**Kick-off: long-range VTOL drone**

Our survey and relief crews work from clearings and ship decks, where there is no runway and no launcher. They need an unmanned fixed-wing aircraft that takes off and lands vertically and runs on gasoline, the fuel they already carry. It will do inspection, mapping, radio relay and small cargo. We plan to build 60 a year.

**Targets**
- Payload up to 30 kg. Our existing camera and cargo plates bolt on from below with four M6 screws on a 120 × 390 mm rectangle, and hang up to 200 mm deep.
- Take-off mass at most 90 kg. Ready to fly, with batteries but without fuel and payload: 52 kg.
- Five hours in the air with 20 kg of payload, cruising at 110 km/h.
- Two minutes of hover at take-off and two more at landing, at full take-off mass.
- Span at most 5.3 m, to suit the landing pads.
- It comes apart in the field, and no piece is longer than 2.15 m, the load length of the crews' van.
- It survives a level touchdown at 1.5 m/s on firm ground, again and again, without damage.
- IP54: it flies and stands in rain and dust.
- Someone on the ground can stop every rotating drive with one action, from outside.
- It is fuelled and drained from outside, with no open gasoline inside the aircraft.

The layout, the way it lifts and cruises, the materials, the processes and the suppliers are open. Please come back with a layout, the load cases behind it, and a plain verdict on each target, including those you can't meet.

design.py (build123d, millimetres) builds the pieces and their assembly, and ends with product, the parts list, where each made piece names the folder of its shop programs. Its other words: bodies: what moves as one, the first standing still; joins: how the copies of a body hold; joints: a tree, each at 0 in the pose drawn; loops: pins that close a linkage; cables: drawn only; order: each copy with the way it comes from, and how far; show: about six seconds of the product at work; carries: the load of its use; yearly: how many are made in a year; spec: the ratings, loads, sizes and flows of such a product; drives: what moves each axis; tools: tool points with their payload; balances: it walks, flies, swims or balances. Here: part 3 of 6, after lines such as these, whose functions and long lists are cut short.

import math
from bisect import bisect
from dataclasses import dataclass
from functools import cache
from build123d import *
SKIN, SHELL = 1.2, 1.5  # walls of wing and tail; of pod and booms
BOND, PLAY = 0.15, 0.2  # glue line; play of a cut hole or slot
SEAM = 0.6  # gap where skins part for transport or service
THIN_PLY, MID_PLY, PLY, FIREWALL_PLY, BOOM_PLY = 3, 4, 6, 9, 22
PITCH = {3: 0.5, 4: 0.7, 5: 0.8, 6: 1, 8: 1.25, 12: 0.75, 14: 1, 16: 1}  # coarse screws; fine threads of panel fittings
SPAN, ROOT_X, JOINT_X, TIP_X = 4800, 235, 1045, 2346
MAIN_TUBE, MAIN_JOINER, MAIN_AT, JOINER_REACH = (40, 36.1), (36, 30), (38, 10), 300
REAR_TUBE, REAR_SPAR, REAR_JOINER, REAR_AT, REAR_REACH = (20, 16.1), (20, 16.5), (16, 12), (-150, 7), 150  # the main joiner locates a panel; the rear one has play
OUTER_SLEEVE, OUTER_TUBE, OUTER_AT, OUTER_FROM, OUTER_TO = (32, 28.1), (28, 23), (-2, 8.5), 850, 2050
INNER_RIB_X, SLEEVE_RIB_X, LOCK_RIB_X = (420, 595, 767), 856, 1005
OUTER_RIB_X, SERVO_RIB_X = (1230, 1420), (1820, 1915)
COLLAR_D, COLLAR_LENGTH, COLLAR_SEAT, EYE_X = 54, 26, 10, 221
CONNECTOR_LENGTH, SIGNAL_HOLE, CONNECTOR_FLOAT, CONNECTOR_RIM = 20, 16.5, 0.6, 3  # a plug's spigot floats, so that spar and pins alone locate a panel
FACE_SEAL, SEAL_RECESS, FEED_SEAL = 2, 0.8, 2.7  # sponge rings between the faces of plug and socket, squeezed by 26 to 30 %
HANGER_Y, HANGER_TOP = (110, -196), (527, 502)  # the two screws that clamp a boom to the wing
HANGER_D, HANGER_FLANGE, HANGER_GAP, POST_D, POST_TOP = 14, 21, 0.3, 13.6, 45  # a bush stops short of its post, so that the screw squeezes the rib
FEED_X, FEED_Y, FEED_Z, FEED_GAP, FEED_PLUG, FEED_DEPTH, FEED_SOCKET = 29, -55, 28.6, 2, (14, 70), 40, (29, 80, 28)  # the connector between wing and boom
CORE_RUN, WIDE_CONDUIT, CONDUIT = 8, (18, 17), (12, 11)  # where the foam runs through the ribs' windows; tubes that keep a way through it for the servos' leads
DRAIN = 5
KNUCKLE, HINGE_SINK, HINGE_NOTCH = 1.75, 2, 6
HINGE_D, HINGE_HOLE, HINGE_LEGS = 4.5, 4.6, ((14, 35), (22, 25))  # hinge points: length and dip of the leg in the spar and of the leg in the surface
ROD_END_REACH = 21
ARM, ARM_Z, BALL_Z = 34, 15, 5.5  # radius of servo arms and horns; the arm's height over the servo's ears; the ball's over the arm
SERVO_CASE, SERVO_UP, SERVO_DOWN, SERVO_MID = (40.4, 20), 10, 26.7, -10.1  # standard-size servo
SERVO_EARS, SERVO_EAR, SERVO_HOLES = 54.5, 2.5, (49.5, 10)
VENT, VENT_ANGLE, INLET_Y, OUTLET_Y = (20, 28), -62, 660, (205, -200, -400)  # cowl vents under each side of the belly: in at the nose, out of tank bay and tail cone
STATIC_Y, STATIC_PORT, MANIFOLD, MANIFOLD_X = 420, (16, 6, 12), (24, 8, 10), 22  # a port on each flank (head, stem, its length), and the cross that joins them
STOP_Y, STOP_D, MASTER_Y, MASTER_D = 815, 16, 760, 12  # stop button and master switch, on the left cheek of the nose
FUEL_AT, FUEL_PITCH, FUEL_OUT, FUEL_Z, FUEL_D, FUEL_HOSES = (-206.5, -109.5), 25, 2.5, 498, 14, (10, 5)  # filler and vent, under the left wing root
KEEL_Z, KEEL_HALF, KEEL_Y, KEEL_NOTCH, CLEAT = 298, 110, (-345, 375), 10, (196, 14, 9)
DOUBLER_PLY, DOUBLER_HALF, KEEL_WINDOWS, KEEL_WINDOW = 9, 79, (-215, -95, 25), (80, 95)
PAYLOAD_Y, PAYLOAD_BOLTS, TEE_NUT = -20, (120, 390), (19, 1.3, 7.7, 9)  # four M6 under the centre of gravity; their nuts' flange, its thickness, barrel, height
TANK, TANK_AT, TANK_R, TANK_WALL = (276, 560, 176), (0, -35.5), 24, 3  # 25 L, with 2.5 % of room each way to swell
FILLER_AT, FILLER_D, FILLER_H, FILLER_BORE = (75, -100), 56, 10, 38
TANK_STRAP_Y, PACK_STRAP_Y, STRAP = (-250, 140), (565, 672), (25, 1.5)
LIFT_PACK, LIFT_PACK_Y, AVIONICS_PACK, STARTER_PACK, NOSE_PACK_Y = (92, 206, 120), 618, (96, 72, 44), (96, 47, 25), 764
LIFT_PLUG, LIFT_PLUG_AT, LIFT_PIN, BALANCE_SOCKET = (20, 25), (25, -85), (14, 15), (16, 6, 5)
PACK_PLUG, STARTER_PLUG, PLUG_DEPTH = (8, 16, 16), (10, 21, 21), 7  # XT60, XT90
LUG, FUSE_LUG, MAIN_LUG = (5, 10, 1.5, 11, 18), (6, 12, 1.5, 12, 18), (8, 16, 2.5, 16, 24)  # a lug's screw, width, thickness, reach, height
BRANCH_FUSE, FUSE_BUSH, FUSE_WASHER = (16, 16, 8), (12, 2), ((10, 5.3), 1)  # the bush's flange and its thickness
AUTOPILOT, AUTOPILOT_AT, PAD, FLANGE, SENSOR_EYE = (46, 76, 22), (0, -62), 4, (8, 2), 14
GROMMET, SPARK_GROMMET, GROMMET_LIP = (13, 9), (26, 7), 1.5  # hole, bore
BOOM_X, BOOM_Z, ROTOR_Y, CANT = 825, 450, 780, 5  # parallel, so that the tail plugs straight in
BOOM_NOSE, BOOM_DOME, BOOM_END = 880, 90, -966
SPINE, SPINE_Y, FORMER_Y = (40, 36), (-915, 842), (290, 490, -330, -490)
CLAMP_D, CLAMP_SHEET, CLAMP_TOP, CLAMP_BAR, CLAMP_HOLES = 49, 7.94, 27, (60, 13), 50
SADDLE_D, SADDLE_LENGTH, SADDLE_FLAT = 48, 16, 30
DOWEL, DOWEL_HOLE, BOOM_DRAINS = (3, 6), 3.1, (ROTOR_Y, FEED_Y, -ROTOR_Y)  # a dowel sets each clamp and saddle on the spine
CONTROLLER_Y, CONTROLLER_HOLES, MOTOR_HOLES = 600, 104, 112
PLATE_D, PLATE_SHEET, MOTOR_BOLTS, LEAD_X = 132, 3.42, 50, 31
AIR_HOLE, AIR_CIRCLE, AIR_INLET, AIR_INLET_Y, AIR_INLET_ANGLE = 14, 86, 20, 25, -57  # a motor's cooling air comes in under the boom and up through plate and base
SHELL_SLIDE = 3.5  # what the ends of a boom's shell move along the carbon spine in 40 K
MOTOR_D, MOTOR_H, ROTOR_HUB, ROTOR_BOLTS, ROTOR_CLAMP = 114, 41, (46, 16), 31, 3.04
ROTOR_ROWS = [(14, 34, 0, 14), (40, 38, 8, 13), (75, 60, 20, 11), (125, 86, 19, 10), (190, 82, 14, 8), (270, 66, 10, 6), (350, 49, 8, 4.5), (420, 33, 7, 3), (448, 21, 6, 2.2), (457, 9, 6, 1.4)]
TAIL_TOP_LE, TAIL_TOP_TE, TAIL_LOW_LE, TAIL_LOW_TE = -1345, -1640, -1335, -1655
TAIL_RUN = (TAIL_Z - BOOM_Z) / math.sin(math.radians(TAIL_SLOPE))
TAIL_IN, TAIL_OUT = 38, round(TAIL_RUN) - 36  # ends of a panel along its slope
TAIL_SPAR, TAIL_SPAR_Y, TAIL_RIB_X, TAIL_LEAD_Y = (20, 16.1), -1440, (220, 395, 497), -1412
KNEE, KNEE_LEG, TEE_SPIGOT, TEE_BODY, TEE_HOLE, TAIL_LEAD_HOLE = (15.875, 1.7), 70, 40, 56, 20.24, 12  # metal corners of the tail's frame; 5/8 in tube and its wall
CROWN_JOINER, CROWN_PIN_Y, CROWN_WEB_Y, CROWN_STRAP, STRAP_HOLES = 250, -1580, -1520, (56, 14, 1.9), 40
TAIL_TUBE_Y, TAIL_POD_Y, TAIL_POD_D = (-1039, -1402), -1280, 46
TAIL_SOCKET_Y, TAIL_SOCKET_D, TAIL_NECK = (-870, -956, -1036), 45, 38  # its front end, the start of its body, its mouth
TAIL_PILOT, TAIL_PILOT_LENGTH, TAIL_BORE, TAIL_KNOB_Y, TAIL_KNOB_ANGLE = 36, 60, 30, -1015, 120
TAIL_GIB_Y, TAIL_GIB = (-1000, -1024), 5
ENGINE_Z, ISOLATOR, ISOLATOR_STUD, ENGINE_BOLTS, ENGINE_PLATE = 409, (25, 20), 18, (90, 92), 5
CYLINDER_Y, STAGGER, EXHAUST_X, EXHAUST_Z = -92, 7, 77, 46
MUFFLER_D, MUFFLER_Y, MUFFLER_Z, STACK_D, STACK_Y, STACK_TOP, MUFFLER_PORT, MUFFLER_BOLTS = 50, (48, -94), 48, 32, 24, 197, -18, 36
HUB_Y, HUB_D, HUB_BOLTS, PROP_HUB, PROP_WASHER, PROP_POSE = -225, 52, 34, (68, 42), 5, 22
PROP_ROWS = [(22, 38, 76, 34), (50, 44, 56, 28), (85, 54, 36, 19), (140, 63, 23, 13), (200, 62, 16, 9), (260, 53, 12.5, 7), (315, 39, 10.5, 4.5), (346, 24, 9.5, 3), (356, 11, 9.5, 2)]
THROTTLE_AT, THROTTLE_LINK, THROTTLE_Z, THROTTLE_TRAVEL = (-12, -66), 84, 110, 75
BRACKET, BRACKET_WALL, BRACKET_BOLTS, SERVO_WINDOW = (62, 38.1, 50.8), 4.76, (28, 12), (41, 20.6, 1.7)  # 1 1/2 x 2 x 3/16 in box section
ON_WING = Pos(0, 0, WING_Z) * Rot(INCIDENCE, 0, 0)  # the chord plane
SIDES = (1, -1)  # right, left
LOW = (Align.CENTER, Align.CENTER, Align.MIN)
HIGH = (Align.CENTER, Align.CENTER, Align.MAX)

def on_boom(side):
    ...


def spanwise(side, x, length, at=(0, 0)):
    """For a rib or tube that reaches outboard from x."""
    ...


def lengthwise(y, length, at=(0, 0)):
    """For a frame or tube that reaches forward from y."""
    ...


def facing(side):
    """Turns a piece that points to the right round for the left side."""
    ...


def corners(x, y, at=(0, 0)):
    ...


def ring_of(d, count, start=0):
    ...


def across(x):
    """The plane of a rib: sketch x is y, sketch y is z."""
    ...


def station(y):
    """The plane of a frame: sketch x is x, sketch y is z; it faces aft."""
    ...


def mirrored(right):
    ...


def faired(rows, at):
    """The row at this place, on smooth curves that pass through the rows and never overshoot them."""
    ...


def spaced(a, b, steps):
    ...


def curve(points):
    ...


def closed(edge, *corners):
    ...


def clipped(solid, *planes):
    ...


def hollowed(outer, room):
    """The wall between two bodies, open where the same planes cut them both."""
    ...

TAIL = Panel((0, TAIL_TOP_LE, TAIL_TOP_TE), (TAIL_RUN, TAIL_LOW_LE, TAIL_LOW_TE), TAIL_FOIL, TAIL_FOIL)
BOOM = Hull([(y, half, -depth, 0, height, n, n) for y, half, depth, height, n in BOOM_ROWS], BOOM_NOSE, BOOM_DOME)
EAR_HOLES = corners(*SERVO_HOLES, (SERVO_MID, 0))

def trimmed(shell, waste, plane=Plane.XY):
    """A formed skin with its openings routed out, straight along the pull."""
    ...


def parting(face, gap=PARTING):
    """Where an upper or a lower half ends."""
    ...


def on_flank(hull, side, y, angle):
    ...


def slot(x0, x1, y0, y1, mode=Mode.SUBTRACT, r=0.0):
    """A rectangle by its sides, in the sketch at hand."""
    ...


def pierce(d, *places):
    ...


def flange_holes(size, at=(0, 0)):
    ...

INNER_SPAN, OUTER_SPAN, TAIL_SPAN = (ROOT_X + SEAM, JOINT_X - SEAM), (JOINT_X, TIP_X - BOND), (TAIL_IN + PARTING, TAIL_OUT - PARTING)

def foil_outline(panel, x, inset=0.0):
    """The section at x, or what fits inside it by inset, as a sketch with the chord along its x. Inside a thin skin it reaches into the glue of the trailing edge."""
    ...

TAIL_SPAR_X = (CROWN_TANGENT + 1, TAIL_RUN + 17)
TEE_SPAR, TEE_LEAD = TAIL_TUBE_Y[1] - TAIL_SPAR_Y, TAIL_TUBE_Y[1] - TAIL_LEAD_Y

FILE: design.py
def make_tail_tee():
    """Bonded in the tail tube and round the spar, which passes through both its walls; z runs aft from the tube's end"""
    with BuildPart() as tee:
        Cylinder(SPINE[1] / 2 - 0.05, TEE_SPIGOT, align=HIGH)
        Cylinder(SPINE[0] / 2, TEE_BODY, align=LOW)
        chamfer(tee.faces().sort_by(Axis.Z)[0].edges() + tee.faces().sort_by(Axis.Z)[-1].edges(), 0.5)
        Hole(TAIL_BORE / 2)
        with Locations(Pos(0, 0, TEE_SPAR) * Rot(0, -90, 0)):
            Cylinder(TEE_HOLE / 2, 2 * SPINE[0], mode=Mode.SUBTRACT)
        with Locations(Pos(0, 0, TEE_LEAD) * Rot(0, -90, 0)):
            Cylinder(TAIL_LEAD_HOLE / 2, SPINE[0], align=LOW, mode=Mode.SUBTRACT)
    return tee.part


@cache
def make_right_tail_pod():
    """Fairs the tee: it takes the tail tube from the front and the spar from the side."""
    r, front, end = TAIL_POD_D / 2, TAIL_LOW_LE + 3, TAIL_LOW_TE - 2
    with BuildPart() as pod:
        with BuildSketch(Plane.XY.shift_origin((TAIL_RUN, 0, 0))):
            with BuildLine():
                Polyline((0, end), (0, front), (r, front), (r, -1480))
                Spline((r, -1480), (21.5, -1560), (16, -1625), (9, -1649), (0, end), tangents=((0, -1), (-1, -0.05)))
            make_face()
        revolve(axis=Axis((TAIL_RUN, 0, 0), (0, 1, 0)))
        extrude(across(TAIL_OUT + 0.05) * foil_outline(TAIL, TAIL_OUT), TAIL_RUN - TAIL_OUT, dir=(1, 0, 0))
        with Locations(Pos(TAIL_RUN, front, 0) * Rot(90, 0, 0)):
            Cylinder((SPINE[0] + PLAY) / 2, front - TAIL_TUBE_Y[1] + TEE_BODY + PLAY, align=LOW, mode=Mode.SUBTRACT)
        with Locations(Pos(TAIL_OUT, TAIL_SPAR_Y, 0) * Rot(0, 90, 0)):
            Cylinder((TAIL_SPAR[0] + PLAY) / 2, TAIL_SPAR_X[1] - TAIL_OUT + 0.5, align=LOW, mode=Mode.SUBTRACT)
        with Locations(Pos(TAIL_OUT, TAIL_LEAD_Y, 0) * Rot(0, 90, 0)):
            Cylinder(TAIL_LEAD_HOLE / 2, TAIL_RUN - TAIL_OUT, align=LOW, mode=Mode.SUBTRACT)
        with BuildSketch(across(TAIL_OUT)):  # lightening pocket
            Polygon((-1463, -13), (-1463, 13), (-1575, 5), (-1575, -5), align=None)
        extrude(amount=TAIL_RUN - TAIL_OUT + 13, dir=(1, 0, 0), mode=Mode.SUBTRACT)
    return pod.part


def make_left_tail_pod():
    return mirrored(make_right_tail_pod())


FERRULE_LENGTH = TAIL_POD_Y - TAIL_LOW_LE - 3


def make_tail_ferrule():
    """The front of the end pod, which is too long to print in one"""
    with BuildPart() as ferrule:
        Cylinder(TAIL_POD_D / 2, FERRULE_LENGTH, align=LOW)
        chamfer(ferrule.faces().sort_by(Axis.Z)[-1].edges(), 1.2)
        Hole((SPINE[0] + PLAY) / 2)
    return ferrule.part


# ---------------------------------------------------------------- booms

MOTOR_CLAMP_Y = [s * ROTOR_Y + k * MOTOR_HOLES / 2 for s in SIDES for k in SIDES]
CONTROLLER_CLAMP_Y = [s * CONTROLLER_Y + k * CONTROLLER_HOLES / 2 for s in SIDES for k in SIDES]


def boom_core(face, inset=SHELL, end=BOOM_END - 8):
    angles, plane = ((-15, 195), Plane.XY) if face > 0 else ((165, 375), Plane.XY.reverse())
    return clipped(BOOM.body(BOOM_END, angles, inset, step=26), plane, station(end).reverse())


def boom_shell(face):
    return hollowed(*(clipped(boom_core(face, inset, BOOM_END), parting(face)) for inset in (0, SHELL)))


def boom_waste():
    with BuildSketch() as waste:
        with Locations(*[(0, y) for y in MOTOR_CLAMP_Y + CONTROLLER_CLAMP_Y]):
            RectangleRounded(CLAMP_BAR[0] + 6, CLAMP_SHEET + 2 * SHELL_SLIDE, 2)
        with Locations((0, ROTOR_Y), (0, -ROTOR_Y)):
            Circle((AIR_CIRCLE + AIR_HOLE) / 2 + 2)
        with Locations((0, CONTROLLER_Y), (0, -CONTROLLER_Y)):
            RectangleRounded(58, 76, 6)
        with Locations(*[(0, y) for y in HANGER_Y]):
            Circle(HANGER_FLANGE / 2 + 1)
        with Locations((FEED_X, FEED_Y), (-FEED_X, FEED_Y)):
            RectangleRounded(FEED_PLUG[0] + 1, FEED_PLUG[1] + 1, 2)
    return waste.sketch


def make_upper_boom_shell():
    return trimmed(boom_shell(1), boom_waste())


def boom_holes():
    """(d, place) for the drains and for the motors' air."""
    drains = [(DRAIN, Pos(0, y, -BOOM.section(y)[1]) * Rot(180, 0, 0)) for y in BOOM_DRAINS]
    return drains + [(AIR_INLET, on_flank(BOOM, s, end * ROTOR_Y + k * AIR_INLET_Y, AIR_INLET_ANGLE)) for end in SIDES for k in SIDES for s in SIDES]


def make_lower_boom_shell():
    with BuildPart() as shell:
        add(boom_shell(-1))
        for d, place in boom_holes():
            with Locations(place):
                Cylinder(d / 2, 10, mode=Mode.SUBTRACT)
    return shell.part


def dowels(side):
    """Outboard on a boom's axis, at each saddle and clamp; the motors' lean by their cant."""
    return [Pos(0, y, 0) * Rot(0, side * (90 + cant), 0) for ys, cant in ((HANGER_Y, 0), (MOTOR_CLAMP_Y, CANT), (CONTROLLER_CLAMP_Y, 0)) for y in ys]


def make_spine():
    """Bought cut and drilled on both sides, so that it suits either boom."""
    with BuildPart() as spine:
        with BuildSketch(station(SPINE_Y[1])):
            Circle(SPINE[0] / 2)
            Circle(SPINE[1] / 2, mode=Mode.SUBTRACT)
        extrude(amount=SPINE_Y[1] - SPINE_Y[0])
        with Locations(*dowels(1), *dowels(-1)):
            Cylinder(DOWEL_HOLE / 2, SPINE[0], align=LOW, mode=Mode.SUBTRACT)
    return spine.part


def ring_dowel(thickness):
    """The dowel's place in a clamp or saddle."""
    return Pos(0, 0, thickness / 2) * Rot(0, 90, 0)


def make_boom_former():
    """Centres the shells on the spine; the leads pass on either side, and two of them hold the boom's plug. Only the one ahead of the plug is bonded to the spine: the others slide as the shells warm"""
    with BuildPart() as former:
        with BuildSketch():
            with BuildLine():
                Spline(*[(p.X, p.Z) for p in BOOM.ring(0, spaced(0, 360, 36)[:-1], SHELL + BOND, 0)], periodic=True)
            make_face()
            pierce(SPINE[0] + PLAY, (0, 0))
            for s in SIDES:
                slot(s * 24.5, s * 60, -12, 12, r=4)
        extrude(amount=MID_PLY, dir=(0, 0, 1))
    return former.part


CLAMP_SCREWS, CLAMP_THREAD, SADDLE_THREAD = [Pos(s * CLAMP_HOLES / 2, CLAMP_TOP, CLAMP_SHEET / 2) * Rot(-90, 0, 0) for s in SIDES], (9, 11), (15, 17)


def make_spine_clamp():
    """Dowelled and bonded on the spine; two of them carry a motor plate or a controller on M4 screws"""
    with BuildPart() as clamp:
        with BuildSketch():
            Circle(CLAMP_D / 2)
            slot(-CLAMP_BAR[0] / 2, CLAMP_BAR[0] / 2, CLAMP_TOP - CLAMP_BAR[1], CLAMP_TOP, Mode.ADD, 1.5)
            Polygon((-CLAMP_D / 2, 0), (CLAMP_D / 2, 0), (CLAMP_BAR[0] / 2 - 1.5, CLAMP_TOP - CLAMP_BAR[1]), (1.5 - CLAMP_BAR[0] / 2, CLAMP_TOP - CLAMP_BAR[1]), align=None)
            pierce(SPINE[0] + PLAY, (0, 0))
        extrude(amount=CLAMP_SHEET)
        with Locations(*CLAMP_SCREWS):
            add(blind_thread(4, *CLAMP_THREAD), mode=Mode.SUBTRACT)
        with Locations(ring_dowel(CLAMP_SHEET)):
            Cylinder(DOWEL_HOLE / 2, CLAMP_D, align=LOW, mode=Mode.SUBTRACT)
    return clamp.part


def blind_thread(d, depth, drilled):
    """A coarse thread down from z = 0, with its core hole and the drill's point."""
    core = (d - PITCH[d]) / 2
    outline = Wire.make_polygon([(0, 0, 0), (0, 0, -drilled - 0.6 * core), (core, 0, -drilled), (core, 0, -depth), (d / 2, 0, -depth), (d / 2, 0, 0)])
    return Solid.revolve(Face(outline), 360, Axis.Z)


def saddle_outline():
    with BuildSketch() as outline:
        Circle(SADDLE_D / 2)
        Polygon((21.5, 10.5), (SADDLE_FLAT / 2, SADDLE_D / 2), (-SADDLE_FLAT / 2, SADDLE_D / 2), (-21.5, 10.5), align=None)
        pierce(SPINE[0] + PLAY, (0, 0))
    return outline.sketch


def make_boom_saddle():
    """Dowelled and bonded on the spine; its flat bears on the wing's seat, and its post enters the rib and takes an M6 screw"""
    with BuildPart() as saddle:
        extrude(saddle_outline(), SADDLE_LENGTH, dir=(0, 0, 1))
        with Locations(Pos(0, POST_TOP, SADDLE_LENGTH / 2) * Rot(-90, 0, 0)):
            Cylinder(POST_D / 2, POST_TOP - SADDLE_D / 2, align=HIGH)
            chamfer(saddle.faces().sort_by(Axis.Y)[-1].edges(), 0.4)
            add(blind_thread(6, *SADDLE_THREAD), mode=Mode.SUBTRACT)
        with Locations(ring_dowel(SADDLE_LENGTH)):
            Cylinder(DOWEL_HOLE / 2, SADDLE_D, align=LOW, mode=Mode.SUBTRACT)
    return saddle.part


MOTOR_AIR = [*ring_of(AIR_CIRCLE, 8, 22.5), (LEAD_X, 0), (-LEAD_X, 0)]  # in plate and base alike: air and drains; the leads take one of the last two


def make_motor_plate():
    with BuildPart() as plate:
        with BuildSketch():
            Circle(PLATE_D / 2)
            pierce(4.4, *corners(CLAMP_HOLES, MOTOR_HOLES))
            pierce(5.4, *ring_of(MOTOR_BOLTS, 4, 45))
            pierce(AIR_HOLE, *MOTOR_AIR)
            pierce(22, (0, 0))
        extrude(amount=PLATE_SHEET)
    return plate.part

def make_rotor_clamp():
    with BuildPart() as clamp:
        with BuildSketch():
            Circle(ROTOR_HUB[0] / 2 - 1)
            pierce(4.4, *ring_of(ROTOR_BOLTS, 6))
            pierce(10.3, (0, 0))
        extrude(amount=ROTOR_CLAMP)
    return clamp.part


TAIL_LEAD_HOLE_Y, TAIL_WEB = -933, 6


def make_tail_socket():
    """Bonded in the spine; two M4 knobs seat on it and pass through the wall of the tail's plug, and four gib screws take up the plug's play. z runs aft from its front end."""
    front, body, mouth = TAIL_SOCKET_Y
    with BuildPart() as socket:
        for d, y in ((SPINE[1] - 0.1, front), (TAIL_NECK, SPINE_Y[0]), (TAIL_SOCKET_D, body)):
            with Locations((0, 0, front - y)):
                Cylinder(d / 2, y - mouth, align=LOW)
        Cylinder(TAIL_BORE / 2, front - mouth - TAIL_PILOT_LENGTH - TAIL_WEB, align=LOW, mode=Mode.SUBTRACT)
        with Locations((0, 0, front - mouth)):
            Cylinder(TAIL_PILOT / 2, TAIL_PILOT_LENGTH, align=HIGH, mode=Mode.SUBTRACT)
        Hole(SIGNAL_HOLE / 2)
        chamfer(socket.faces().sort_by(Axis.Z)[0].edges() + socket.faces().sort_by(Axis.Z)[-1].edges(), 0.5)
        with Locations(*tail_knobs(front), *tail_gibs()):
            Cylinder(2, TAIL_SOCKET_D, align=LOW, mode=Mode.SUBTRACT)
        with Locations(Pos(0, 0, front - TAIL_LEAD_HOLE_Y) * Rot(0, 90, 0)):
            Cylinder(6, TAIL_SOCKET_D, mode=Mode.SUBTRACT)
    return socket.part


def tail_knobs(front):
    """In a socket or plug whose front end lies at this y."""
    return [Pos(0, 0, front - TAIL_KNOB_Y) * Rot(0, 0, s * TAIL_KNOB_ANGLE) * Rot(-90, 0, 0) for s in SIDES]


def tail_gibs():
    return [Pos(0, 0, TAIL_SOCKET_Y[0] - y) * Rot(0, s * 90, 0) for s in SIDES for y in TAIL_GIB_Y]


PLUG_Y, PLUG_HOLE, PLUG_TAIL = TAIL_SOCKET_Y[2] + TAIL_PILOT_LENGTH - SEAM, 4.3, 45


def make_tail_plug():
    """Bonded in the tail tube; z runs aft from its nose"""
    collar, seat = PLUG_Y - TAIL_SOCKET_Y[2], PLUG_Y - TAIL_TUBE_Y[0]
    with BuildPart() as plug:
        Cylinder(TAIL_PILOT / 2 - 0.03, collar, align=LOW)
        with Locations((0, 0, collar)):
            Cylinder(SPINE[0] / 2 + 1, seat - collar, align=LOW)
        with Locations((0, 0, seat)):
            Cylinder(SPINE[1] / 2 - 0.05, PLUG_TAIL, align=LOW)
        chamfer(plug.faces().sort_by(Axis.Z)[0].edges() + plug.faces().sort_by(Axis.Z)[-1].edges(), 0.5)
        with Locations((0, 0, TAIL_WEB)):
            Cylinder(TAIL_BORE / 2, seat + PLUG_TAIL, align=LOW, mode=Mode.SUBTRACT)
        Hole(SIGNAL_HOLE / 2)
        chamfer(plug.faces().sort_by(Axis.Z)[-1].edges().sort_by(SortBy.RADIUS)[0], 0.5)
        with Locations(*tail_knobs(PLUG_Y)):
            Cylinder(PLUG_HOLE / 2, TAIL_PILOT, align=LOW, mode=Mode.SUBTRACT)
    return plug.part


# ---------------------------------------------------------------- engine fittings

def make_propeller_washer():
    with BuildPart() as washer:
        Cylinder(HUB_D / 2, PROP_WASHER, align=LOW)
        chamfer(washer.faces().sort_by(Axis.Z)[-1].edges(), 1)
        Hole(10.2 / 2)
        with Locations(*ring_of(HUB_BOLTS, 6)):
            Hole(5.5 / 2)
    return washer.part


ON_THROTTLE_SERVO = Location(Plane((THROTTLE_AT[0], THROTTLE_AT[1] - THROTTLE_LINK, THROTTLE_Z - ARM_Z), x_dir=(0, -1, 0), z_dir=(0, 0, 1)))
ON_BRACKET = ON_THROTTLE_SERVO * Pos(SERVO_MID, 0, 0)
BRACKET_FOOT = ON_BRACKET * Pos(0, 0, -BRACKET[2])


def make_throttle_bracket():
    """A closed frame on the crankcase, which rings far above the engine's speed; the servo hangs between its two uprights, and the four screws of its foot are reached through the servo's window."""
    long, wide, high = BRACKET
    with BuildPart() as bracket:
        Box(*BRACKET, align=HIGH)
        with Locations((0, 0, -high / 2)):
            Box(long, wide - 2 * BRACKET_WALL, high - 2 * BRACKET_WALL, mode=Mode.SUBTRACT)
        with BuildSketch():
            RectangleRounded(*SERVO_WINDOW)
            with Locations(*corners(*SERVO_HOLES)):
                Circle(2)
        extrude(amount=-BRACKET_WALL, mode=Mode.SUBTRACT)
        with Locations(*[(x, y, -high) for x, y in corners(*BRACKET_BOLTS)]):
            Cylinder(4.5 / 2, BRACKET_WALL, align=LOW, mode=Mode.SUBTRACT)
    return bracket.part


# ---------------------------------------------------------------- bought: standard parts

HEADS = {"ISO4762": {3: (5.5, 3), 4: (7, 4), 5: (8.5, 5), 6: (10, 6)}, "ISO7380": {3: (5.7, 1.65), 4: (7.6, 2.2), 5: (9.5, 2.75), 6: (10.5, 3.3), 8: (14, 4.4)}, "TAPPING": {2.2: (4.2, 1.8), 2.9: (5.5, 2.4), 3.5: (6.6, 2.9)}}
KEYS, NUTS = {3: 2, 4: 2.5, 5: 3, 6: 4, 8: 5}, {3: (5.5, 2.4, 4), 6: (10, 5.2, 7)}


@cache
def screw(kind, d, length):
    head, high = HEADS[kind][d]
    crown = [(head / 2, 0.9 * high), (0.45 * head, high)] if kind == "ISO4762" else [(head / 2, 0.2 * high), (0.42 * head, 0.6 * high), (0.26 * head, high)]
    tip = [(0.1 * d, -length), (d / 2, 0.8 * d - length)] if kind == "TAPPING" else [(0.38 * d, -length), (d / 2, 0.12 * d - length)]
    with BuildPart() as part:
        with BuildSketch(Plane.XZ):
            Polygon((0, -length), *tip, (d / 2, 0), (head / 2, 0), *crown, (0, high), align=None)
        revolve(axis=Axis.Z)
        if kind != "TAPPING":
            with BuildSketch(Plane.XY.offset(high)):
                RegularPolygon((KEYS[d] + (kind == "ISO4762") * 0.5) / 2, 6, major_radius=False)
            extrude(amount=-0.55 * high, mode=Mode.SUBTRACT)
    return part.part


@cache
def hex_nut(d, locking=True):
    flats, hexagon, high = NUTS[d]
    with BuildPart() as nut:
        with BuildSketch():
            RegularPolygon(flats / 2, 6, major_radius=False)
        extrude(amount=hexagon)
        if locking:
            Cylinder(0.45 * flats, high, align=LOW)
        Hole(d / 2)
    return nut.part


@cache
def tube(size, length):
    with BuildPart() as part:
        Cylinder(size[0] / 2, length, align=LOW)
        if size[1]:
            Hole(size[1] / 2)
    return part.part


def hanging(size, length):
    """A threaded rod or insert, from z = 0 down."""
    with BuildPart() as part:
        Cylinder(size[0] / 2, length, align=HIGH)
        if size[1]:
            Hole(size[1] / 2)
    return part.part


def thumb_screw(length):
    """Knurled, M4, high form."""
    with BuildPart() as knob:
        with Locations((0, 0, 9.5)):
            Cylinder(8, 3.5, align=HIGH)
        with PolarLocations(8, 24):
            Box(0.8, 0.8, 30, rotation=(0, 0, 45), mode=Mode.SUBTRACT)
        Cylinder(4, 7, align=LOW)
        Cylinder(2, length, align=HIGH)
        chamfer(knob.faces().sort_by(Axis.Z)[0].edges(), 0.4)
    return knob.part


def make_ring_screw():
    with BuildPart() as ring:
        with Locations((0, 0, 12.5)):
            Torus(8, 2.2, rotation=(90, 0, 0))
        Cylinder(4.5, 4.5, align=LOW)
        Cylinder(2.5, 20, align=HIGH)
    return ring.part


def grommet(hole, bore):
    """Its groove takes the firewall."""
    with BuildPart() as part:
        with Locations((0, 0, -GROMMET_LIP), (0, 0, FIREWALL_PLY)):
            Cylinder(hole / 2 + GROMMET_LIP, GROMMET_LIP, align=LOW)
        Cylinder(hole / 2, FIREWALL_PLY, align=LOW)
        Hole(bore / 2)
    return part.part


def make_lead_bush():
    """Keeps a motor's three leads off the edges of plate and base; its flange lies under the plate"""
    with BuildPart() as bush:
        Cylinder(AIR_HOLE / 2 + GROMMET_LIP, GROMMET_LIP, align=HIGH)
        Cylinder(AIR_HOLE / 2 - 0.05, PLATE_SHEET + BELL_Z - 1, align=LOW)
        Hole(AIR_HOLE / 2 - GROMMET_LIP)
    return bush.part


def make_tee_nut():
    flange, thick, barrel, high = TEE_NUT
    with BuildPart() as nut:
        Cylinder(flange / 2, thick, align=LOW)
        Cylinder(barrel / 2, high - thick, align=HIGH)
        Hole(3)
    return nut.part


PANEL_NUT, PANEL_THREAD = 3, 9


def panel_nut(d):
    with BuildPart() as nut:
        with BuildSketch():
            RegularPolygon(d / 2 + 1.5, 6, major_radius=False)
        extrude(amount=PANEL_NUT)
        Hole(d / 2)
    return nut.part


STOP_COLLAR, STOP_HEAD, STOP_RISE, STOP_DEPTH = (20, 5), (30, 14), 27, 32


def make_stop_button():
    """Its collar seats on z = 0; the contacts lie behind its thread."""
    with BuildPart() as body:
        Cylinder(STOP_COLLAR[0] / 2, STOP_COLLAR[1], align=LOW)
        fillet(body.edges().group_by(Axis.Z)[-1], 1.2)
        Cylinder(STOP_D / 2, PANEL_THREAD, align=HIGH)
        Cylinder(STOP_D / 2 - 1, STOP_DEPTH, align=HIGH)
        with Locations((0, 0, STOP_COLLAR[1])):
            Hole(6.05, STOP_COLLAR[1])
    return body.part


def make_stop_head():
    with BuildPart() as head:
        with Locations((0, 0, STOP_RISE)):
            Cylinder(STOP_HEAD[0] / 2, STOP_HEAD[1], align=HIGH)
            fillet(head.edges().group_by(Axis.Z)[-1], 7)
            Cylinder(6, STOP_RISE - STOP_COLLAR[1] + 1, align=HIGH)
    return head.part


MASTER_CASE = (19, 30, 28)


def make_master_switch():
    """Its shoulder seats on z = 0, inside the hull; the lever is pulled before it will move."""
    with BuildPart() as switch:
        with Locations((0, 0, -2)):
            Box(*MASTER_CASE, align=HIGH)
        Cylinder(MASTER_D / 2 + 2, 2, align=HIGH)
        Cylinder(MASTER_D / 2, PANEL_THREAD, align=LOW)
        with Locations(Pos(0, 0, PANEL_THREAD - 2) * Rot(-8, 0, 0)):
            Cone(2, 3, 17, align=LOW)
    return switch.part


FUEL_ELBOW, FUEL_BARB = 24, 14


def fuel_fitting(hose):
    """A bulkhead valve: its shoulder seats on z = 0, its thread points out along z, and an elbow inside turns toward -x."""
    with BuildPart() as valve:
        Cylinder(FUEL_D / 2, PANEL_THREAD, align=LOW)
        Cylinder(FUEL_D / 2 + 3, 3, align=HIGH)
        Cylinder(FUEL_D / 2, FUEL_ELBOW + 6, align=HIGH)
        with Locations(Pos(0, 0, -FUEL_ELBOW) * Rot(0, -90, 0)):
            Cylinder(hose / 2, FUEL_BARB, align=LOW)
        with Locations((0, 0, PANEL_THREAD)):
            Hole(hose * 0.35, 6)
    return valve.part


def make_hull_vent():
    """Its flange lies on z = 0, and its cowl opens toward +y. The fine mesh in its throat isn't drawn"""
    hole, flange = VENT
    with BuildPart() as vent:
        with BuildSketch(Plane.XZ):
            Circle(flange / 2 - 2)
            Circle(flange / 2 - 3, mode=Mode.SUBTRACT)
            Rectangle(flange, flange, align=Align.MIN, mode=Mode.INTERSECT)
        revolve(axis=Axis.Z.reverse(), revolution_arc=180)
        Cylinder(flange / 2, 1, align=LOW)
        Cylinder(hole / 2 - 0.1, SHELL + 0.5, align=HIGH)
        Cylinder(hole / 2 - 1, 6, mode=Mode.SUBTRACT)
    return vent.part


def make_static_port():
    """A thin disc that lies on z = 0; its stem takes the hose."""
    head, stem, length = STATIC_PORT
    with BuildPart() as port:
        Cone(head / 2, head / 2 - 2, 0.6, align=LOW)
        Cylinder(stem / 2 - 0.05, length, align=HIGH)
        Hole(0.75)
    return port.part


MANIFOLD_BARB = 9
MANIFOLD_PORTS = [Pos(s * MANIFOLD[0] / 2, 0, MANIFOLD[2] / 2) * Rot(0, s * 90, 0) for s in SIDES] + [Pos(s * MANIFOLD[0] / 4, -MANIFOLD[1] / 2, MANIFOLD[2] / 2) * Rot(90, 0, 0) for s in SIDES]


def make_static_manifold():
    """Joins both ports, so that a sideslip cancels out, to airspeed sensor and barometer."""
    with BuildPart() as manifold:
        Box(*MANIFOLD, align=LOW)
        with Locations(*MANIFOLD_PORTS):
            Cylinder(2, MANIFOLD_BARB, align=LOW)
        with Locations(*[port * Pos(0, 0, MANIFOLD_BARB) for port in MANIFOLD_PORTS]):
            Hole(1, MANIFOLD_BARB + MANIFOLD[1] / 2)
        with Locations((0, 0, MANIFOLD[2] / 2)):
            Cylinder(1.5, MANIFOLD[0] - 4, rotation=(0, 90, 0), mode=Mode.SUBTRACT)
    return manifold.part


def nut_plate(d):
    """A self-locking nut on a round base, for bonding."""
    with BuildPart() as nut:
        Cylinder(1.5 * d, 1.2, align=LOW)
        Cylinder(0.9 * d, 1.25 * d, align=LOW)
        Hole(d / 2)
    return nut.part


def hinge_leaf(length, forked):
    """Half of a hinge point: the pin lies along x, and the barbed leg runs down z."""
    r, eye, neck, tongue = HINGE_D / 2, KNUCKLE - 0.1, 2.5, 1.9
    barbs = [corner for z in range(7, length - 3, 4) for corner in ((r, -z), (r - 0.4, -z), (r, -z - 1))]
    with BuildPart() as leaf:
        with BuildSketch(Plane.YZ):
            Circle(eye)
            Rectangle(2 * eye, neck, align=(Align.CENTER, Align.MAX))
        extrude(amount=HINGE_D if forked else tongue / 2, both=True)
        Cylinder(r - 0.05, 3 * neck, mode=Mode.INTERSECT)
        if forked:
            Box(tongue + 0.1, HINGE_D, 3 * neck, mode=Mode.SUBTRACT)
        with BuildSketch(Plane.XZ):
            Polygon((0, -neck), (r, -neck), *barbs, (r, 2 - length), (1, -length), (0, -length), align=None)
        revolve(axis=Axis.Z)
        Cylinder(0.6 if forked else 0.63, tongue + 0.6, rotation=(0, 90, 0), mode=Mode.ADD if forked else Mode.SUBTRACT)
    return leaf.part


def make_fixed_leaf():
    return hinge_leaf(HINGE_LEGS[0][0], True)


def make_moving_leaf():
    return hinge_leaf(HINGE_LEGS[1][0], False)


def make_rod_end():
    """Female rod end M3: the ball's bore lies along z, the shank along x."""
    with BuildPart() as body:
        Cylinder(6, 4.5)
        with BuildSketch(Plane.YZ.offset(5)):
            Circle(3.25)
        extrude(amount=ROD_END_REACH - 8)
        with BuildSketch(Plane.YZ.offset(ROD_END_REACH - 3)):
            RegularPolygon(3.5, 6, major_radius=False)
        extrude(amount=3)
        with BuildSketch(Plane.YZ.offset(ROD_END_REACH - 10)):
            Circle(1.5)
        extrude(amount=10, mode=Mode.SUBTRACT)
        Sphere(4, mode=Mode.SUBTRACT)
    return body.part


def make_rod_end_ball():
    with BuildPart() as ball:
        Sphere(3.97)
        Box(10, 10, 6, mode=Mode.INTERSECT)
        Hole(1.5)
    return ball.part


@cache
def make_servo_case():
    with BuildPart() as case:
        with BuildSketch(Plane.XY.offset(-SERVO_DOWN)):
            with Locations((SERVO_MID, 0)):
                RectangleRounded(*SERVO_CASE, 1)
        extrude(amount=SERVO_DOWN + SERVO_UP)
        with BuildSketch():
            with Locations((SERVO_MID, 0)):
                RectangleRounded(SERVO_EARS, SERVO_CASE[1], 1.6)
            pierce(4.4, *EAR_HOLES)
        extrude(amount=SERVO_EAR)
        with Locations((0, 0, SERVO_UP), (-8, 0, SERVO_UP)):
            Cylinder(6, 1.6, align=LOW)
        with Locations((0, 0, SERVO_UP + 1.6)):
            Hole(3, 6)
    return case.part


def lever(shaft, depth):
    """An arm along x in the plane z = 0, tapped M3 at its eye, on a shaft that points down."""
    with BuildPart() as arm:
        with BuildSketch():
            with Locations((ARM / 2, 0)):
                SlotCenterToCenter(ARM, 7)
            Circle(5)
        extrude(amount=1.5, both=True)
        with Locations((0, 0, 2.5)):
            Cylinder(4.5, 5.4, align=HIGH)
            Cylinder(shaft / 2, depth + 2.5, align=HIGH)
        with Locations((ARM, 0, 2.5)):
            Cylinder(2.8, 4, align=HIGH)
            Hole(1.5)
    return arm.part


@cache
def make_servo_output():
    return lever(5.94, 9)


def make_throttle_lever():
    return lever(5.94, 26)


def connector_outline(size, grow):
    with BuildSketch() as outline:
        if len(size) > 1:
            RectangleRounded(size[1] + 2 * grow, size[0] + 2 * grow, 5 + grow)
        else:
            Circle(size[0] / 2 + grow)
    return outline.sketch


def connector(size, male):
    """A panel connector: the wall's face lies in z = 0, and the flange behind a wall of PLY. A plug's face is set back for its seal."""
    with BuildPart() as half:
        for grow, z0, z1 in ((0, SEAL_RECESS * male, CONNECTOR_LENGTH), (2, PLY, PLY + 2)):
            extrude(Plane.XY.offset(z0) * connector_outline(size, grow), z1 - z0, dir=(0, 0, 1))
        if male:
            extrude(Plane.XY.offset(-8) * connector_outline(size, -CONNECTOR_RIM), 8 + SEAL_RECESS, dir=(0, 0, 1))
            chamfer(half.faces().sort_by(Axis.Z)[0].edges(), 1)
        else:
            extrude(connector_outline(size, CONNECTOR_FLOAT - CONNECTOR_RIM), 9, dir=(0, 0, 1), mode=Mode.SUBTRACT)
    return half.part


def connector_seal(size):
    """On the plug's face, round its spigot; the socket's face squeezes it."""
    with BuildPart() as seal:
        with BuildSketch(Plane.XY.offset(SEAL_RECESS)):
            add(connector_outline(size, -0.2))
            add(connector_outline(size, -CONNECTOR_RIM), mode=Mode.SUBTRACT)
        extrude(amount=-FACE_SEAL)
    return seal.part


FEED_SPIGOT = [size - 4 for size in FEED_PLUG]


def make_boom_plug():
    """Its face lies in z = 0; the leads leave both its ends."""
    with BuildPart() as plug:
        with BuildSketch():
            RectangleRounded(*FEED_PLUG, 2)
        extrude(amount=-FEED_DEPTH)
        with BuildSketch():
            RectangleRounded(*FEED_SPIGOT, 2)
        extrude(amount=FEED_GAP + 10)
        chamfer(plug.faces().sort_by(Axis.Z)[-1].edges(), 1)
    return plug.part


def make_boom_seal():
    with BuildPart() as seal:
        with BuildSketch():
            RectangleRounded(*FEED_PLUG, 2)
            RectangleRounded(*FEED_SPIGOT, 2, mode=Mode.SUBTRACT)
        extrude(amount=FEED_SEAL)
    return seal.part


def make_boom_socket():
    """Its face lies in z = 0 and its side on the boom rib, toward +x; the leads come in from the other side."""
    with BuildPart() as socket:
        with Locations((FEED_X - BOOM_PLY / 2, 0, 0)):
            Box(*FEED_SOCKET, align=(Align.MAX, Align.CENTER, Align.MIN))
        with BuildSketch():
            RectangleRounded(*(size + 0.8 for size in FEED_SPIGOT), 2.4)
        extrude(amount=11, mode=Mode.SUBTRACT)
    return socket.part


def unit(size, r=3.0):
    """A cased unit, standing on z = 0."""
    with BuildPart() as case:
        Box(*size, align=LOW)
        fillet(case.edges().filter_by(Axis.Z), r)
        chamfer(case.faces().sort_by(Axis.Z)[-1].edges(), r / 3)
    return case.part


def flanged(size, eye=0):
    """A unit with two screw ears; a current sensor has an eye for its cable."""
    with BuildPart() as case:
        add(unit(size))
        with BuildSketch():
            RectangleRounded(size[0] + 2 * FLANGE[0], 12, 3)
            pierce(3.2, *flange_holes(size))
        extrude(amount=FLANGE[1])
        if eye:
            with Locations((0, 0, eye)):
                Cylinder(7, 2 * size[0], rotation=(0, 90, 0), mode=Mode.SUBTRACT)
    return case.part


def make_arming_plug():
    """The bridge that is pulled to isolate the lift drives."""
    with BuildPart() as plug:
        add(unit((26, 40, 18)))
        with Locations((0, 0, 22)):
            Torus(11, 3, rotation=(0, 90, 0))
    return plug.part


def battery(size):
    """With the socket for a charger's balance lead in its front face."""
    with BuildPart() as pack:
        add(unit(size))
        with Locations(Pos(size[0] / 4, size[1] / 2, size[2] - 10) * Rot(-90, 0, 0)):
            Box(*BALANCE_SOCKET, align=HIGH, mode=Mode.SUBTRACT)
    return pack.part


LIFT_SOCKETS = [(s * LIFT_PLUG_AT[0], LIFT_PLUG_AT[1]) for s in SIDES]


def make_lift_pack():
    """Its two sockets look up, under the nose hatch."""
    with BuildPart() as pack:
        add(battery(LIFT_PACK))
        with Locations(*[(x, y, LIFT_PACK[2]) for x, y in LIFT_SOCKETS]):
            Hole(LIFT_PIN[0] / 2, LIFT_PIN[1])
    return pack.part


def make_lift_plug():
    with BuildPart() as plug:
        Cylinder(LIFT_PLUG[0] / 2, LIFT_PLUG[1], align=LOW)
        Cylinder(LIFT_PIN[0] / 2, LIFT_PIN[1] - 0.5, align=HIGH)
        chamfer(plug.faces().sort_by(Axis.Z)[0].edges() + plug.faces().sort_by(Axis.Z)[-1].edges(), 1)
    return plug.part


def holder_mouth(size):
    """In the upper end of a fuse holder, whose x points up."""
    return Pos(size[0] / 2, 0, size[2] / 2) * Rot(0, 90, 0)


def fuse_holder(size, plug):
    """Stays on its pack, with the socket through which that is drawn on and charged."""
    with BuildPart() as holder:
        add(unit(size, 1.5))
        with Locations(holder_mouth(size)):
            Box(plug[0] - 2, plug[1] - 2, PLUG_DEPTH, align=HIGH, mode=Mode.SUBTRACT)
    return holder.part


def pack_plug(size):
    with BuildPart() as plug:
        add(unit(size, 1.5))
        Box(size[0] - 2, size[1] - 2, PLUG_DEPTH - 0.5, align=HIGH)
    return plug.part


def cable_lug(d, width, thick, reach, high):
    """Right-angled, for a screw of diameter d."""
    with BuildPart() as lug:
        with BuildSketch():
            with Locations((0, reach / 2)):
                SlotCenterToCenter(reach, width, rotation=90)
            pierce(d + 0.3, (0, 0))
        extrude(amount=thick)
        with Locations((0, reach)):
            Cylinder(0.45 * width, high, align=LOW)
    return lug.part


def make_branch_fuse():
    """Lies between bar and lug."""
    with BuildPart() as fuse:
        add(unit(BRANCH_FUSE, 1.5))
        Hole((FUSE_LUG[0] + 0.3) / 2)
    return fuse.part


def make_fuse_bush():
    """Keeps the screw, which is live, and its washer off lug and fuse: the flange lies on the lug, and the barrel passes through both."""
    with BuildPart() as bush:
        Cylinder(FUSE_BUSH[0] / 2, FUSE_BUSH[1], align=LOW)
        Cylinder((FUSE_LUG[0] + 0.2) / 2, FUSE_LUG[2] + BRANCH_FUSE[2] - 0.5, align=HIGH)
        Hole((LUG[0] + 0.1) / 2)
    return bush.part


def make_tank_strap():
    low, half = KEEL_Z - 0.05, TANK[0] / 2 + 0.05
    side = [(DOUBLER_HALF + 0.5, low - DOUBLER_PLY), (KEEL_HALF + 0.5, low), (half - 8, KEEL_Z + PLY + 5.5), (half - 8, KEEL_Z + PLY + TANK_R)]
    with BuildSketch() as girth:
        slot(-half, half, KEEL_Z + PLY, KEEL_Z + PLY + TANK[2] + 0.05, Mode.ADD, TANK_R)
        Polygon(*side, *[(-x, z) for x, z in side[::-1]], align=None)
    return band(girth.sketch)


def pack_strap(half, height):
    with BuildSketch() as girth:
        slot(-half - 0.05, half + 0.05, -0.05, height + 0.05, Mode.ADD)
    return band(girth.sketch)


def band(girth):
    with BuildPart() as part:
        with BuildSketch(Plane.XZ):
            add(girth)
            offset(amount=STRAP[1])
            add(girth, mode=Mode.SUBTRACT)
        extrude(amount=STRAP[0] / 2, both=True)
    return part.part


# Elbows on the stopper: the hose's diameter, and a place whose z runs out along it. Filler, vent, pick-up
BARBS = [(d, Pos(*at) * Rot(0, 0, heading) * Rot(0, 90, 0)) for d, at, heading in ((FUEL_HOSES[0], (-7, -8, 14), 180), (FUEL_HOSES[1], (-7, 8, 12), 180), (6, (9, -7, 18.5), -90))]
BARB_LENGTH, PROBE_AT = 16, (9, 8)


def make_tank_stopper():
    """An expanding rubber stopper, as tightened, with three elbows and a level probe."""
    with BuildPart() as stopper:
        Cylinder(FILLER_BORE / 2 + 1, 12, align=HIGH)
        Cylinder(FILLER_BORE / 2 + 3, 8, align=LOW)
        with Locations((*PROBE_AT, 12)):
            Cylinder(4, TANK[2] + FILLER_H + 4, align=HIGH)
        for d, barb in BARBS:
            with Locations((*tuple(barb.position)[:2], 0)):
                Cylinder(d / 2 + 0.5, barb.position.Z + d / 2 + 0.5, align=LOW)
            with Locations(barb):
                Cylinder(d / 2, BARB_LENGTH, align=LOW)
    return stopper.part


def aerial(profile):
    with BuildPart() as part:
        with BuildSketch(Plane.XZ):
            Polygon((0, -10), (6.35 / 2, -10), (6.35 / 2, 0), *profile, (0, profile[-1][1]), align=None)  # SMA bulkhead stud
        revolve(axis=Axis.Z)
    return part.part


def make_aerial_nut():
    with BuildPart() as nut:
        with BuildSketch():
            RegularPolygon(4, 6, major_radius=False)
        extrude(amount=3)
        Cylinder(6, 0.8, align=LOW)
        Hole(6.35 / 2)
    return nut.part


def make_rod_aerial():
    with BuildPart() as rod:
        add(aerial([(7, 0), (7, 6), (5.5, 8), (5.5, 30)]))
        with Locations(Pos(0, 0, 30) * Rot(9, 0, 0)):
            Sphere(6.5)
            Cone(6, 3.5, 176, align=LOW)
    return rod.part


def make_helix_aerial():
    return aerial([(6, 0), (6, 2), (12.5, 3), (12.5, 53), (11, 56)])


def make_puck_aerial():
    return aerial([(7, 0), (7, 1.5), (24, 2), (24, 11), (20, 15)])


# ---------------------------------------------------------------- bought: lift drives

BEARING, BEARING_Z, STATOR_Z, BELL_Z = (12, 28, 8), (1, 23), (11, 29), 9  # two 6001 bearings


def make_motor_base():
    with BuildPart() as base:
        Cylinder(MOTOR_D / 2, BELL_Z - 1, align=LOW)
        Cylinder(18, STATOR_Z[1] + 2, align=LOW)
        Hole(BEARING[1] / 2 - 2)
        with Locations(*[(0, 0, z) for z in BEARING_Z]):
            Cylinder(BEARING[1] / 2, BEARING[2], align=LOW, mode=Mode.SUBTRACT)
        with Locations(*ring_of(MOTOR_BOLTS, 4, 45)):
            Hole(2.5)
        with Locations(*MOTOR_AIR):
            Cylinder(AIR_HOLE / 2, 2 * BELL_Z, mode=Mode.SUBTRACT)
    return base.part


def make_motor_stator():
    with BuildPart() as stator:
        with BuildSketch(Plane.XY.offset(STATOR_Z[0])):
            Circle(51)
            with PolarLocations(46, 36):
                Rectangle(12, 1.6, mode=Mode.SUBTRACT)
            with PolarLocations(28, 6, 30):
                Circle(7, mode=Mode.SUBTRACT)
            Circle(18, mode=Mode.SUBTRACT)
        extrude(amount=STATOR_Z[1] - STATOR_Z[0])
    return stator.part


def make_motor_bell():
    r, top = MOTOR_D / 2, MOTOR_H - 4
    with BuildPart() as bell:
        with BuildSketch(Plane.XZ):
            Polygon((0, 0.1), (8, 0.1), (8, 0.9), (5.97, 0.9), (5.97, STATOR_Z[1] + 2), (8, STATOR_Z[1] + 2), (8, top - 4), (51.6, top - 4), (51.6, BELL_Z), (r, BELL_Z), (r, top - 3), (r - 3, top), (ROTOR_HUB[0] / 2, top),
                    (ROTOR_HUB[0] / 2, MOTOR_H), (5, MOTOR_H), (5, MOTOR_H + ROTOR_HUB[1] + 2), (0, MOTOR_H + ROTOR_HUB[1] + 2), align=None)
        revolve(axis=Axis.Z)
        with Locations((0, 0, top)):
            with PolarLocations(38, 8):
                Cylinder(9.5, 10, mode=Mode.SUBTRACT)
            with PolarLocations(ROTOR_BOLTS / 2, 6):
                Cylinder(2, 10, mode=Mode.SUBTRACT)
        with Locations((0, 0, top - 8)), PolarLocations(r, 12):
            Box(2, 16, 2.5, mode=Mode.SUBTRACT)
        with Locations((0, 0, BELL_Z + 5)), PolarLocations(r, 8):
            Cylinder(2.5, 2, rotation=(0, 90, 0), mode=Mode.SUBTRACT)  # sunk screw heads
    return bell.part


def make_controller():
    with BuildPart() as case:
        with BuildSketch():
            RectangleRounded(CLAMP_BAR[0], CONTROLLER_HOLES + 14, 5)
            pierce(4.4, *corners(CLAMP_HOLES, CONTROLLER_HOLES))
        extrude(amount=3)
        with BuildSketch():
            RectangleRounded(52, 88, 4)
        extrude(amount=19)
        with Locations((0, 0, 19)), GridLocations(6, 1, 8, 1):
            Box(3, 100, 10, mode=Mode.SUBTRACT)
    return case.part


def airscrew(rows, hub, bolts, bolt):
    """Two blades along x on a hub that stands on z = 0 and pulls toward +z, turning anticlockwise seen from there."""
    sections = []
    for radius in [rows[0][0] + (rows[-1][0] - rows[0][0]) * math.sin(math.radians(a)) ** 1.3 for a in spaced(0, 90, 16)[:-2] + [90]]:
        chord, angle, thick = faired(rows, radius)
        bulge = min(thick / chord, 0.4)
        loop = [(chord * (0.5 * math.cos(t) - 0.15 + 0.37 * bulge), thick / 2 * math.sin(t) * (1 + (0.4 - bulge) * math.cos(t))) for t in spaced(0.2 - math.pi, math.pi - 0.2, 16)]
        c, s = math.cos(math.radians(angle)), math.sin(math.radians(angle))
        sections.append(closed(curve([Vector(radius, u * c - v * s, hub[1] / 2 + u * s + v * c) for u, v in loop])))
    blade = Solid.make_loft(sections)
    with BuildPart() as prop:
        Cylinder(hub[0] / 2, hub[1], align=LOW)
        add([blade, blade.rotate(Axis.Z, 180)])
        Hole(10.1 / 2)
        with Locations(*ring_of(bolts, 6)):
            Hole(bolt / 2 + 0.1)
    return prop.part


@cache
def make_anticlockwise_rotor():
    return airscrew(ROTOR_ROWS, ROTOR_HUB, ROTOR_BOLTS, 4)


def make_clockwise_rotor():
    return mirrored(make_anticlockwise_rotor())


def make_propeller():
    return mirrored(airscrew(PROP_ROWS, PROP_HUB, HUB_BOLTS, 5))


# ---------------------------------------------------------------- bought: engine

CASE_END, PLUG_X, STARTER_Z, CYLINDER_BOLTS = -188, 172, -57, (56, 50)


def on_exhaust(side):
    return Pos(side * EXHAUST_X, CYLINDER_Y - side * STAGGER, EXHAUST_Z)


MUFFLER_SCREWS = [(0, MUFFLER_PORT + s * MUFFLER_BOLTS / 2) for s in SIDES]


def make_engine():
    """Opposed two-stroke twin with carburettor and starter."""
    with BuildPart() as engine:
        with BuildSketch(Plane.XZ):
            RectangleRounded(ENGINE_BOLTS[0] + 22, ENGINE_BOLTS[1] + 20, 11)
            pierce(6.6, *corners(*ENGINE_BOLTS))
        extrude(amount=ENGINE_PLATE)
        with BuildSketch():
            Polygon((0, 0), (0, CASE_END), (21, CASE_END), (24, -172), (38, -140), (38, -45), (30, -30), (30, 0), align=None)
        revolve(axis=Axis.Y)
        for s in SIDES:
            y = CYLINDER_Y - s * STAGGER
            with Locations(Pos(0, y, 0) * Rot(0, s * 90, 0)):
                Cylinder(30, 140, align=LOW)
                with Locations((0, 0, 40)):
                    Box(66, 66, 7, align=LOW)
                with Locations(*[(z, along_y, 47) for along_y, z in corners(*CYLINDER_BOLTS)]):
                    Cylinder(4, 5, align=LOW)
                    with Locations((0, 0, 5)):
                        Hole(2, 3)
                Cylinder(10, 150, align=LOW)
                Cylinder(7.5, PLUG_X - 6, align=LOW)
            with BuildSketch(*[across(s * (56 + 6.5 * k) - 1) for k in range(13)]):
                with Locations((y, 0)):
                    RectangleRounded(82, 76, 20)
                pierce(7, *corners(*CYLINDER_BOLTS, (y, 0)))  # a key reaches the cylinder's bolts through the fins
            extrude(amount=2)
            with Locations(Pos(s * (PLUG_X - 6), y - 9, 0) * Rot(-90, 0, 0)):
                Cylinder(7, 48, align=LOW)  # plug cap
            with Locations(on_exhaust(s) * Pos(0, MUFFLER_PORT, 0)):
                Box(26, MUFFLER_BOLTS + 14, 30, align=HIGH)
                Hole(10, 14)
            with Locations(*[on_exhaust(s) * Pos(x, y, 0) for x, y in MUFFLER_SCREWS]):
                Hole(2.5, 12)
        with Locations((*THROTTLE_AT, 30)):
            Box(38, 40, 20, align=LOW)
            Box(32, 34, THROTTLE_Z - 38, align=LOW)
            with Locations(Pos(0, 0, 45) * Rot(-90, 0, 0)):
                Cone(11, 17, 44, align=LOW)  # intake
                with Locations((0, 0, 44)):
                    Hole(10, 26)
        with Locations((*THROTTLE_AT, THROTTLE_Z - 8)):
            Hole(3, 19)
        with Locations(BRACKET_FOOT):
            Box(*BRACKET[:2], 26, align=HIGH)
            with Locations(*corners(*BRACKET_BOLTS)):
                Hole(2, 10)
        with Locations(Pos(0, -108, STARTER_Z) * Rot(90, 0, 0)):
            Cylinder(17, 62, align=LOW)
            with Locations((0, 16, 62)):
                Box(30, 62, 16, align=LOW)
        with Locations(Pos(0, CASE_END, 0) * Rot(90, 0, 0)):
            Hole(10.03, 70)
        with Locations(Pos(0, CASE_END + 60, 0) * Rot(90, 0, 0)):
            Cylinder(26, 10.1, align=HIGH, mode=Mode.SUBTRACT)
    return engine.part


def make_crankshaft():
    """The rear crank web and journal with starter gear and hub; z runs aft from the hub's face."""
    case = HUB_Y - CASE_END
    with BuildPart() as shaft:
        with BuildSketch(Plane.XZ):
            Polygon((0, case - 69), (25, case - 69), (25, case - 60.1), (10, case - 60.1), (10, case + 0.2), (18, case + 0.2), (18, -12), (HUB_D / 2, -10), (HUB_D / 2, 0), (5, 0), (5, PROP_HUB[1] + 4), (0, PROP_HUB[1] + 4), align=None)
        revolve(axis=Axis.Z)
        with BuildSketch(Plane.XY.offset(case + 3)):
            Circle(43)
            with PolarLocations(43, 42):
                Circle(1.9, mode=Mode.SUBTRACT)
        extrude(amount=6)
        with Locations(*ring_of(HUB_BOLTS, 6)):
            Hole(2.5, 12)
    return shaft.part


def muffler_body(wall):
    with BuildPart() as body:
        with Locations(Pos(0, MUFFLER_Y[0] - wall, MUFFLER_Z) * Rot(90, 0, 0)):
            Cylinder(MUFFLER_D / 2 - wall, MUFFLER_Y[0] - MUFFLER_Y[1] - 2 * wall, align=LOW)
        fillet(body.edges().filter_by(GeomType.CIRCLE), 3 - wall)
        with Locations((0, STACK_Y, MUFFLER_Z)):
            Cylinder(STACK_D / 2 - wall, STACK_TOP - MUFFLER_Z, align=LOW)
        with Locations((0, MUFFLER_PORT, 0)):
            Cylinder(11.5 - wall, MUFFLER_Z, align=LOW)
    return body.part


MUFFLER_GRIP = MUFFLER_Z + MUFFLER_D / 2 - 2


def make_muffler():
    with BuildPart() as muffler:
        add(muffler_body(0))
        with Locations((0, MUFFLER_PORT, 0)):
            Box(26, MUFFLER_BOLTS + 14, 6, align=LOW)
        add(muffler_body(1.5), mode=Mode.SUBTRACT)
        with Locations(*MUFFLER_SCREWS):
            Cylinder(5.5, MUFFLER_GRIP, align=LOW)
            with Locations((0, 0, MUFFLER_GRIP)):
                Cylinder(4.6, 10, align=LOW, mode=Mode.SUBTRACT)
                Cylinder(2.7, MUFFLER_GRIP, align=HIGH, mode=Mode.SUBTRACT)
    return muffler.part


def make_isolator():
    """Buffer 25 x 20 with an M6 stud at each end."""
    with BuildPart() as buffer:
        Cylinder(ISOLATOR[0] / 2, ISOLATOR[1], align=LOW)
        with Locations((0, 0, ISOLATOR[1] / 2)):
            Cylinder(3, ISOLATOR[1] + 2 * ISOLATOR_STUD)
    return buffer.part


# ---------------------------------------------------------------- where the pieces go: right before left, front before rear

FLIP, AFT, FORWARD = Rot(180, 0, 0), Rot(90, 0, 0), Rot(-90, 0, 0)  # z turned over, aft, forward
SLEEVE_X = ROOT_X - PLY - COLLAR_LENGTH + COLLAR_SEAT - 0.5

# Roll-wrapped carbon tubes, bought cut: size, start, length
TUBES = {"Main sleeve": (MAIN_TUBE, -SLEEVE_X, 2 * SLEEVE_X), "Rear sleeve": (REAR_TUBE, -ROOT_X, 2 * ROOT_X),
         "Main joiner": (MAIN_JOINER, -ROOT_X - JOINER_REACH, 2 * (ROOT_X + JOINER_REACH)), "Rear joiner": (REAR_JOINER, -ROOT_X - REAR_REACH, 2 * (ROOT_X + REAR_REACH)),
         "Main spar": (MAIN_TUBE, INNER_SPAN[0], JOINT_X - ROOT_X - 3), "Rear spar": (REAR_SPAR, INNER_SPAN[0], JOINT_X - ROOT_X - 3),
         "Outer sleeve": (OUTER_SLEEVE, OUTER_FROM, JOINT_X - OUTER_FROM - 1), "Outer spar": (OUTER_TUBE, OUTER_FROM, OUTER_TO - OUTER_FROM),
         "Tail spar": (TAIL_SPAR, TAIL_SPAR_X[0], round(TAIL_SPAR_X[1] - TAIL_SPAR_X[0])), "Crown joiner": (TAIL_SPAR, -CROWN_JOINER / 2, CROWN_JOINER),
         "Spine": (SPINE, SPINE_Y[0], SPINE_Y[1] - SPINE_Y[0]), "Tail tube": (SPINE, TAIL_TUBE_Y[1], TAIL_TUBE_Y[0] - TAIL_TUBE_Y[1])}
# Thin plastic tubes, likewise
CONDUITS = {"Joint conduit": (CONDUIT, SLEEVE_RIB_X, LOCK_RIB_X + THIN_PLY - SLEEVE_RIB_X), "Aileron conduit": (WIDE_CONDUIT, OUTER_SPAN[0] + PLY + 2, SERVO_RIB_X[0] + THIN_PLY - OUTER_SPAN[0] - PLY - 2),
            "Tail conduit": (CONDUIT, TAIL_RIB_X[2], TAIL_OUT - TAIL_RIB_X[2])}


def up(z):
    return Pos(0, 0, z)


def placed(piece, places, then=Location()):
    return [place * then * piece for place in places]


def on_each(places, holes, z=0.0):
    return [place * Pos(x, y, z) for place in places for x, y in holes]


def on_inner(side):
    return ON_WING


def ribs(frame, x, thickness):
    return [frame(s) * spanwise(s, x, thickness) for s in SIDES]


def spar(name, place, at, side=1):
    size, start, length = (TUBES | CONDUITS)[name]
    return place * spanwise(side, start, length, at) * tube(size, length)


def boom_tube(name, side):
    size, start, length = TUBES[name]
    return on_boom(side) * lengthwise(start, length) * tube(size, length)


def on_spine(ys, thickness):
    return [on_boom(s) * Pos(0, y, 0) * facing(s) * lengthwise(-thickness / 2, thickness) for s in SIDES for y in ys]


def fitted(units, place, name, eye=0):
    return placed(flanged(units[name][0], eye), on_each([place], units[name][1]))
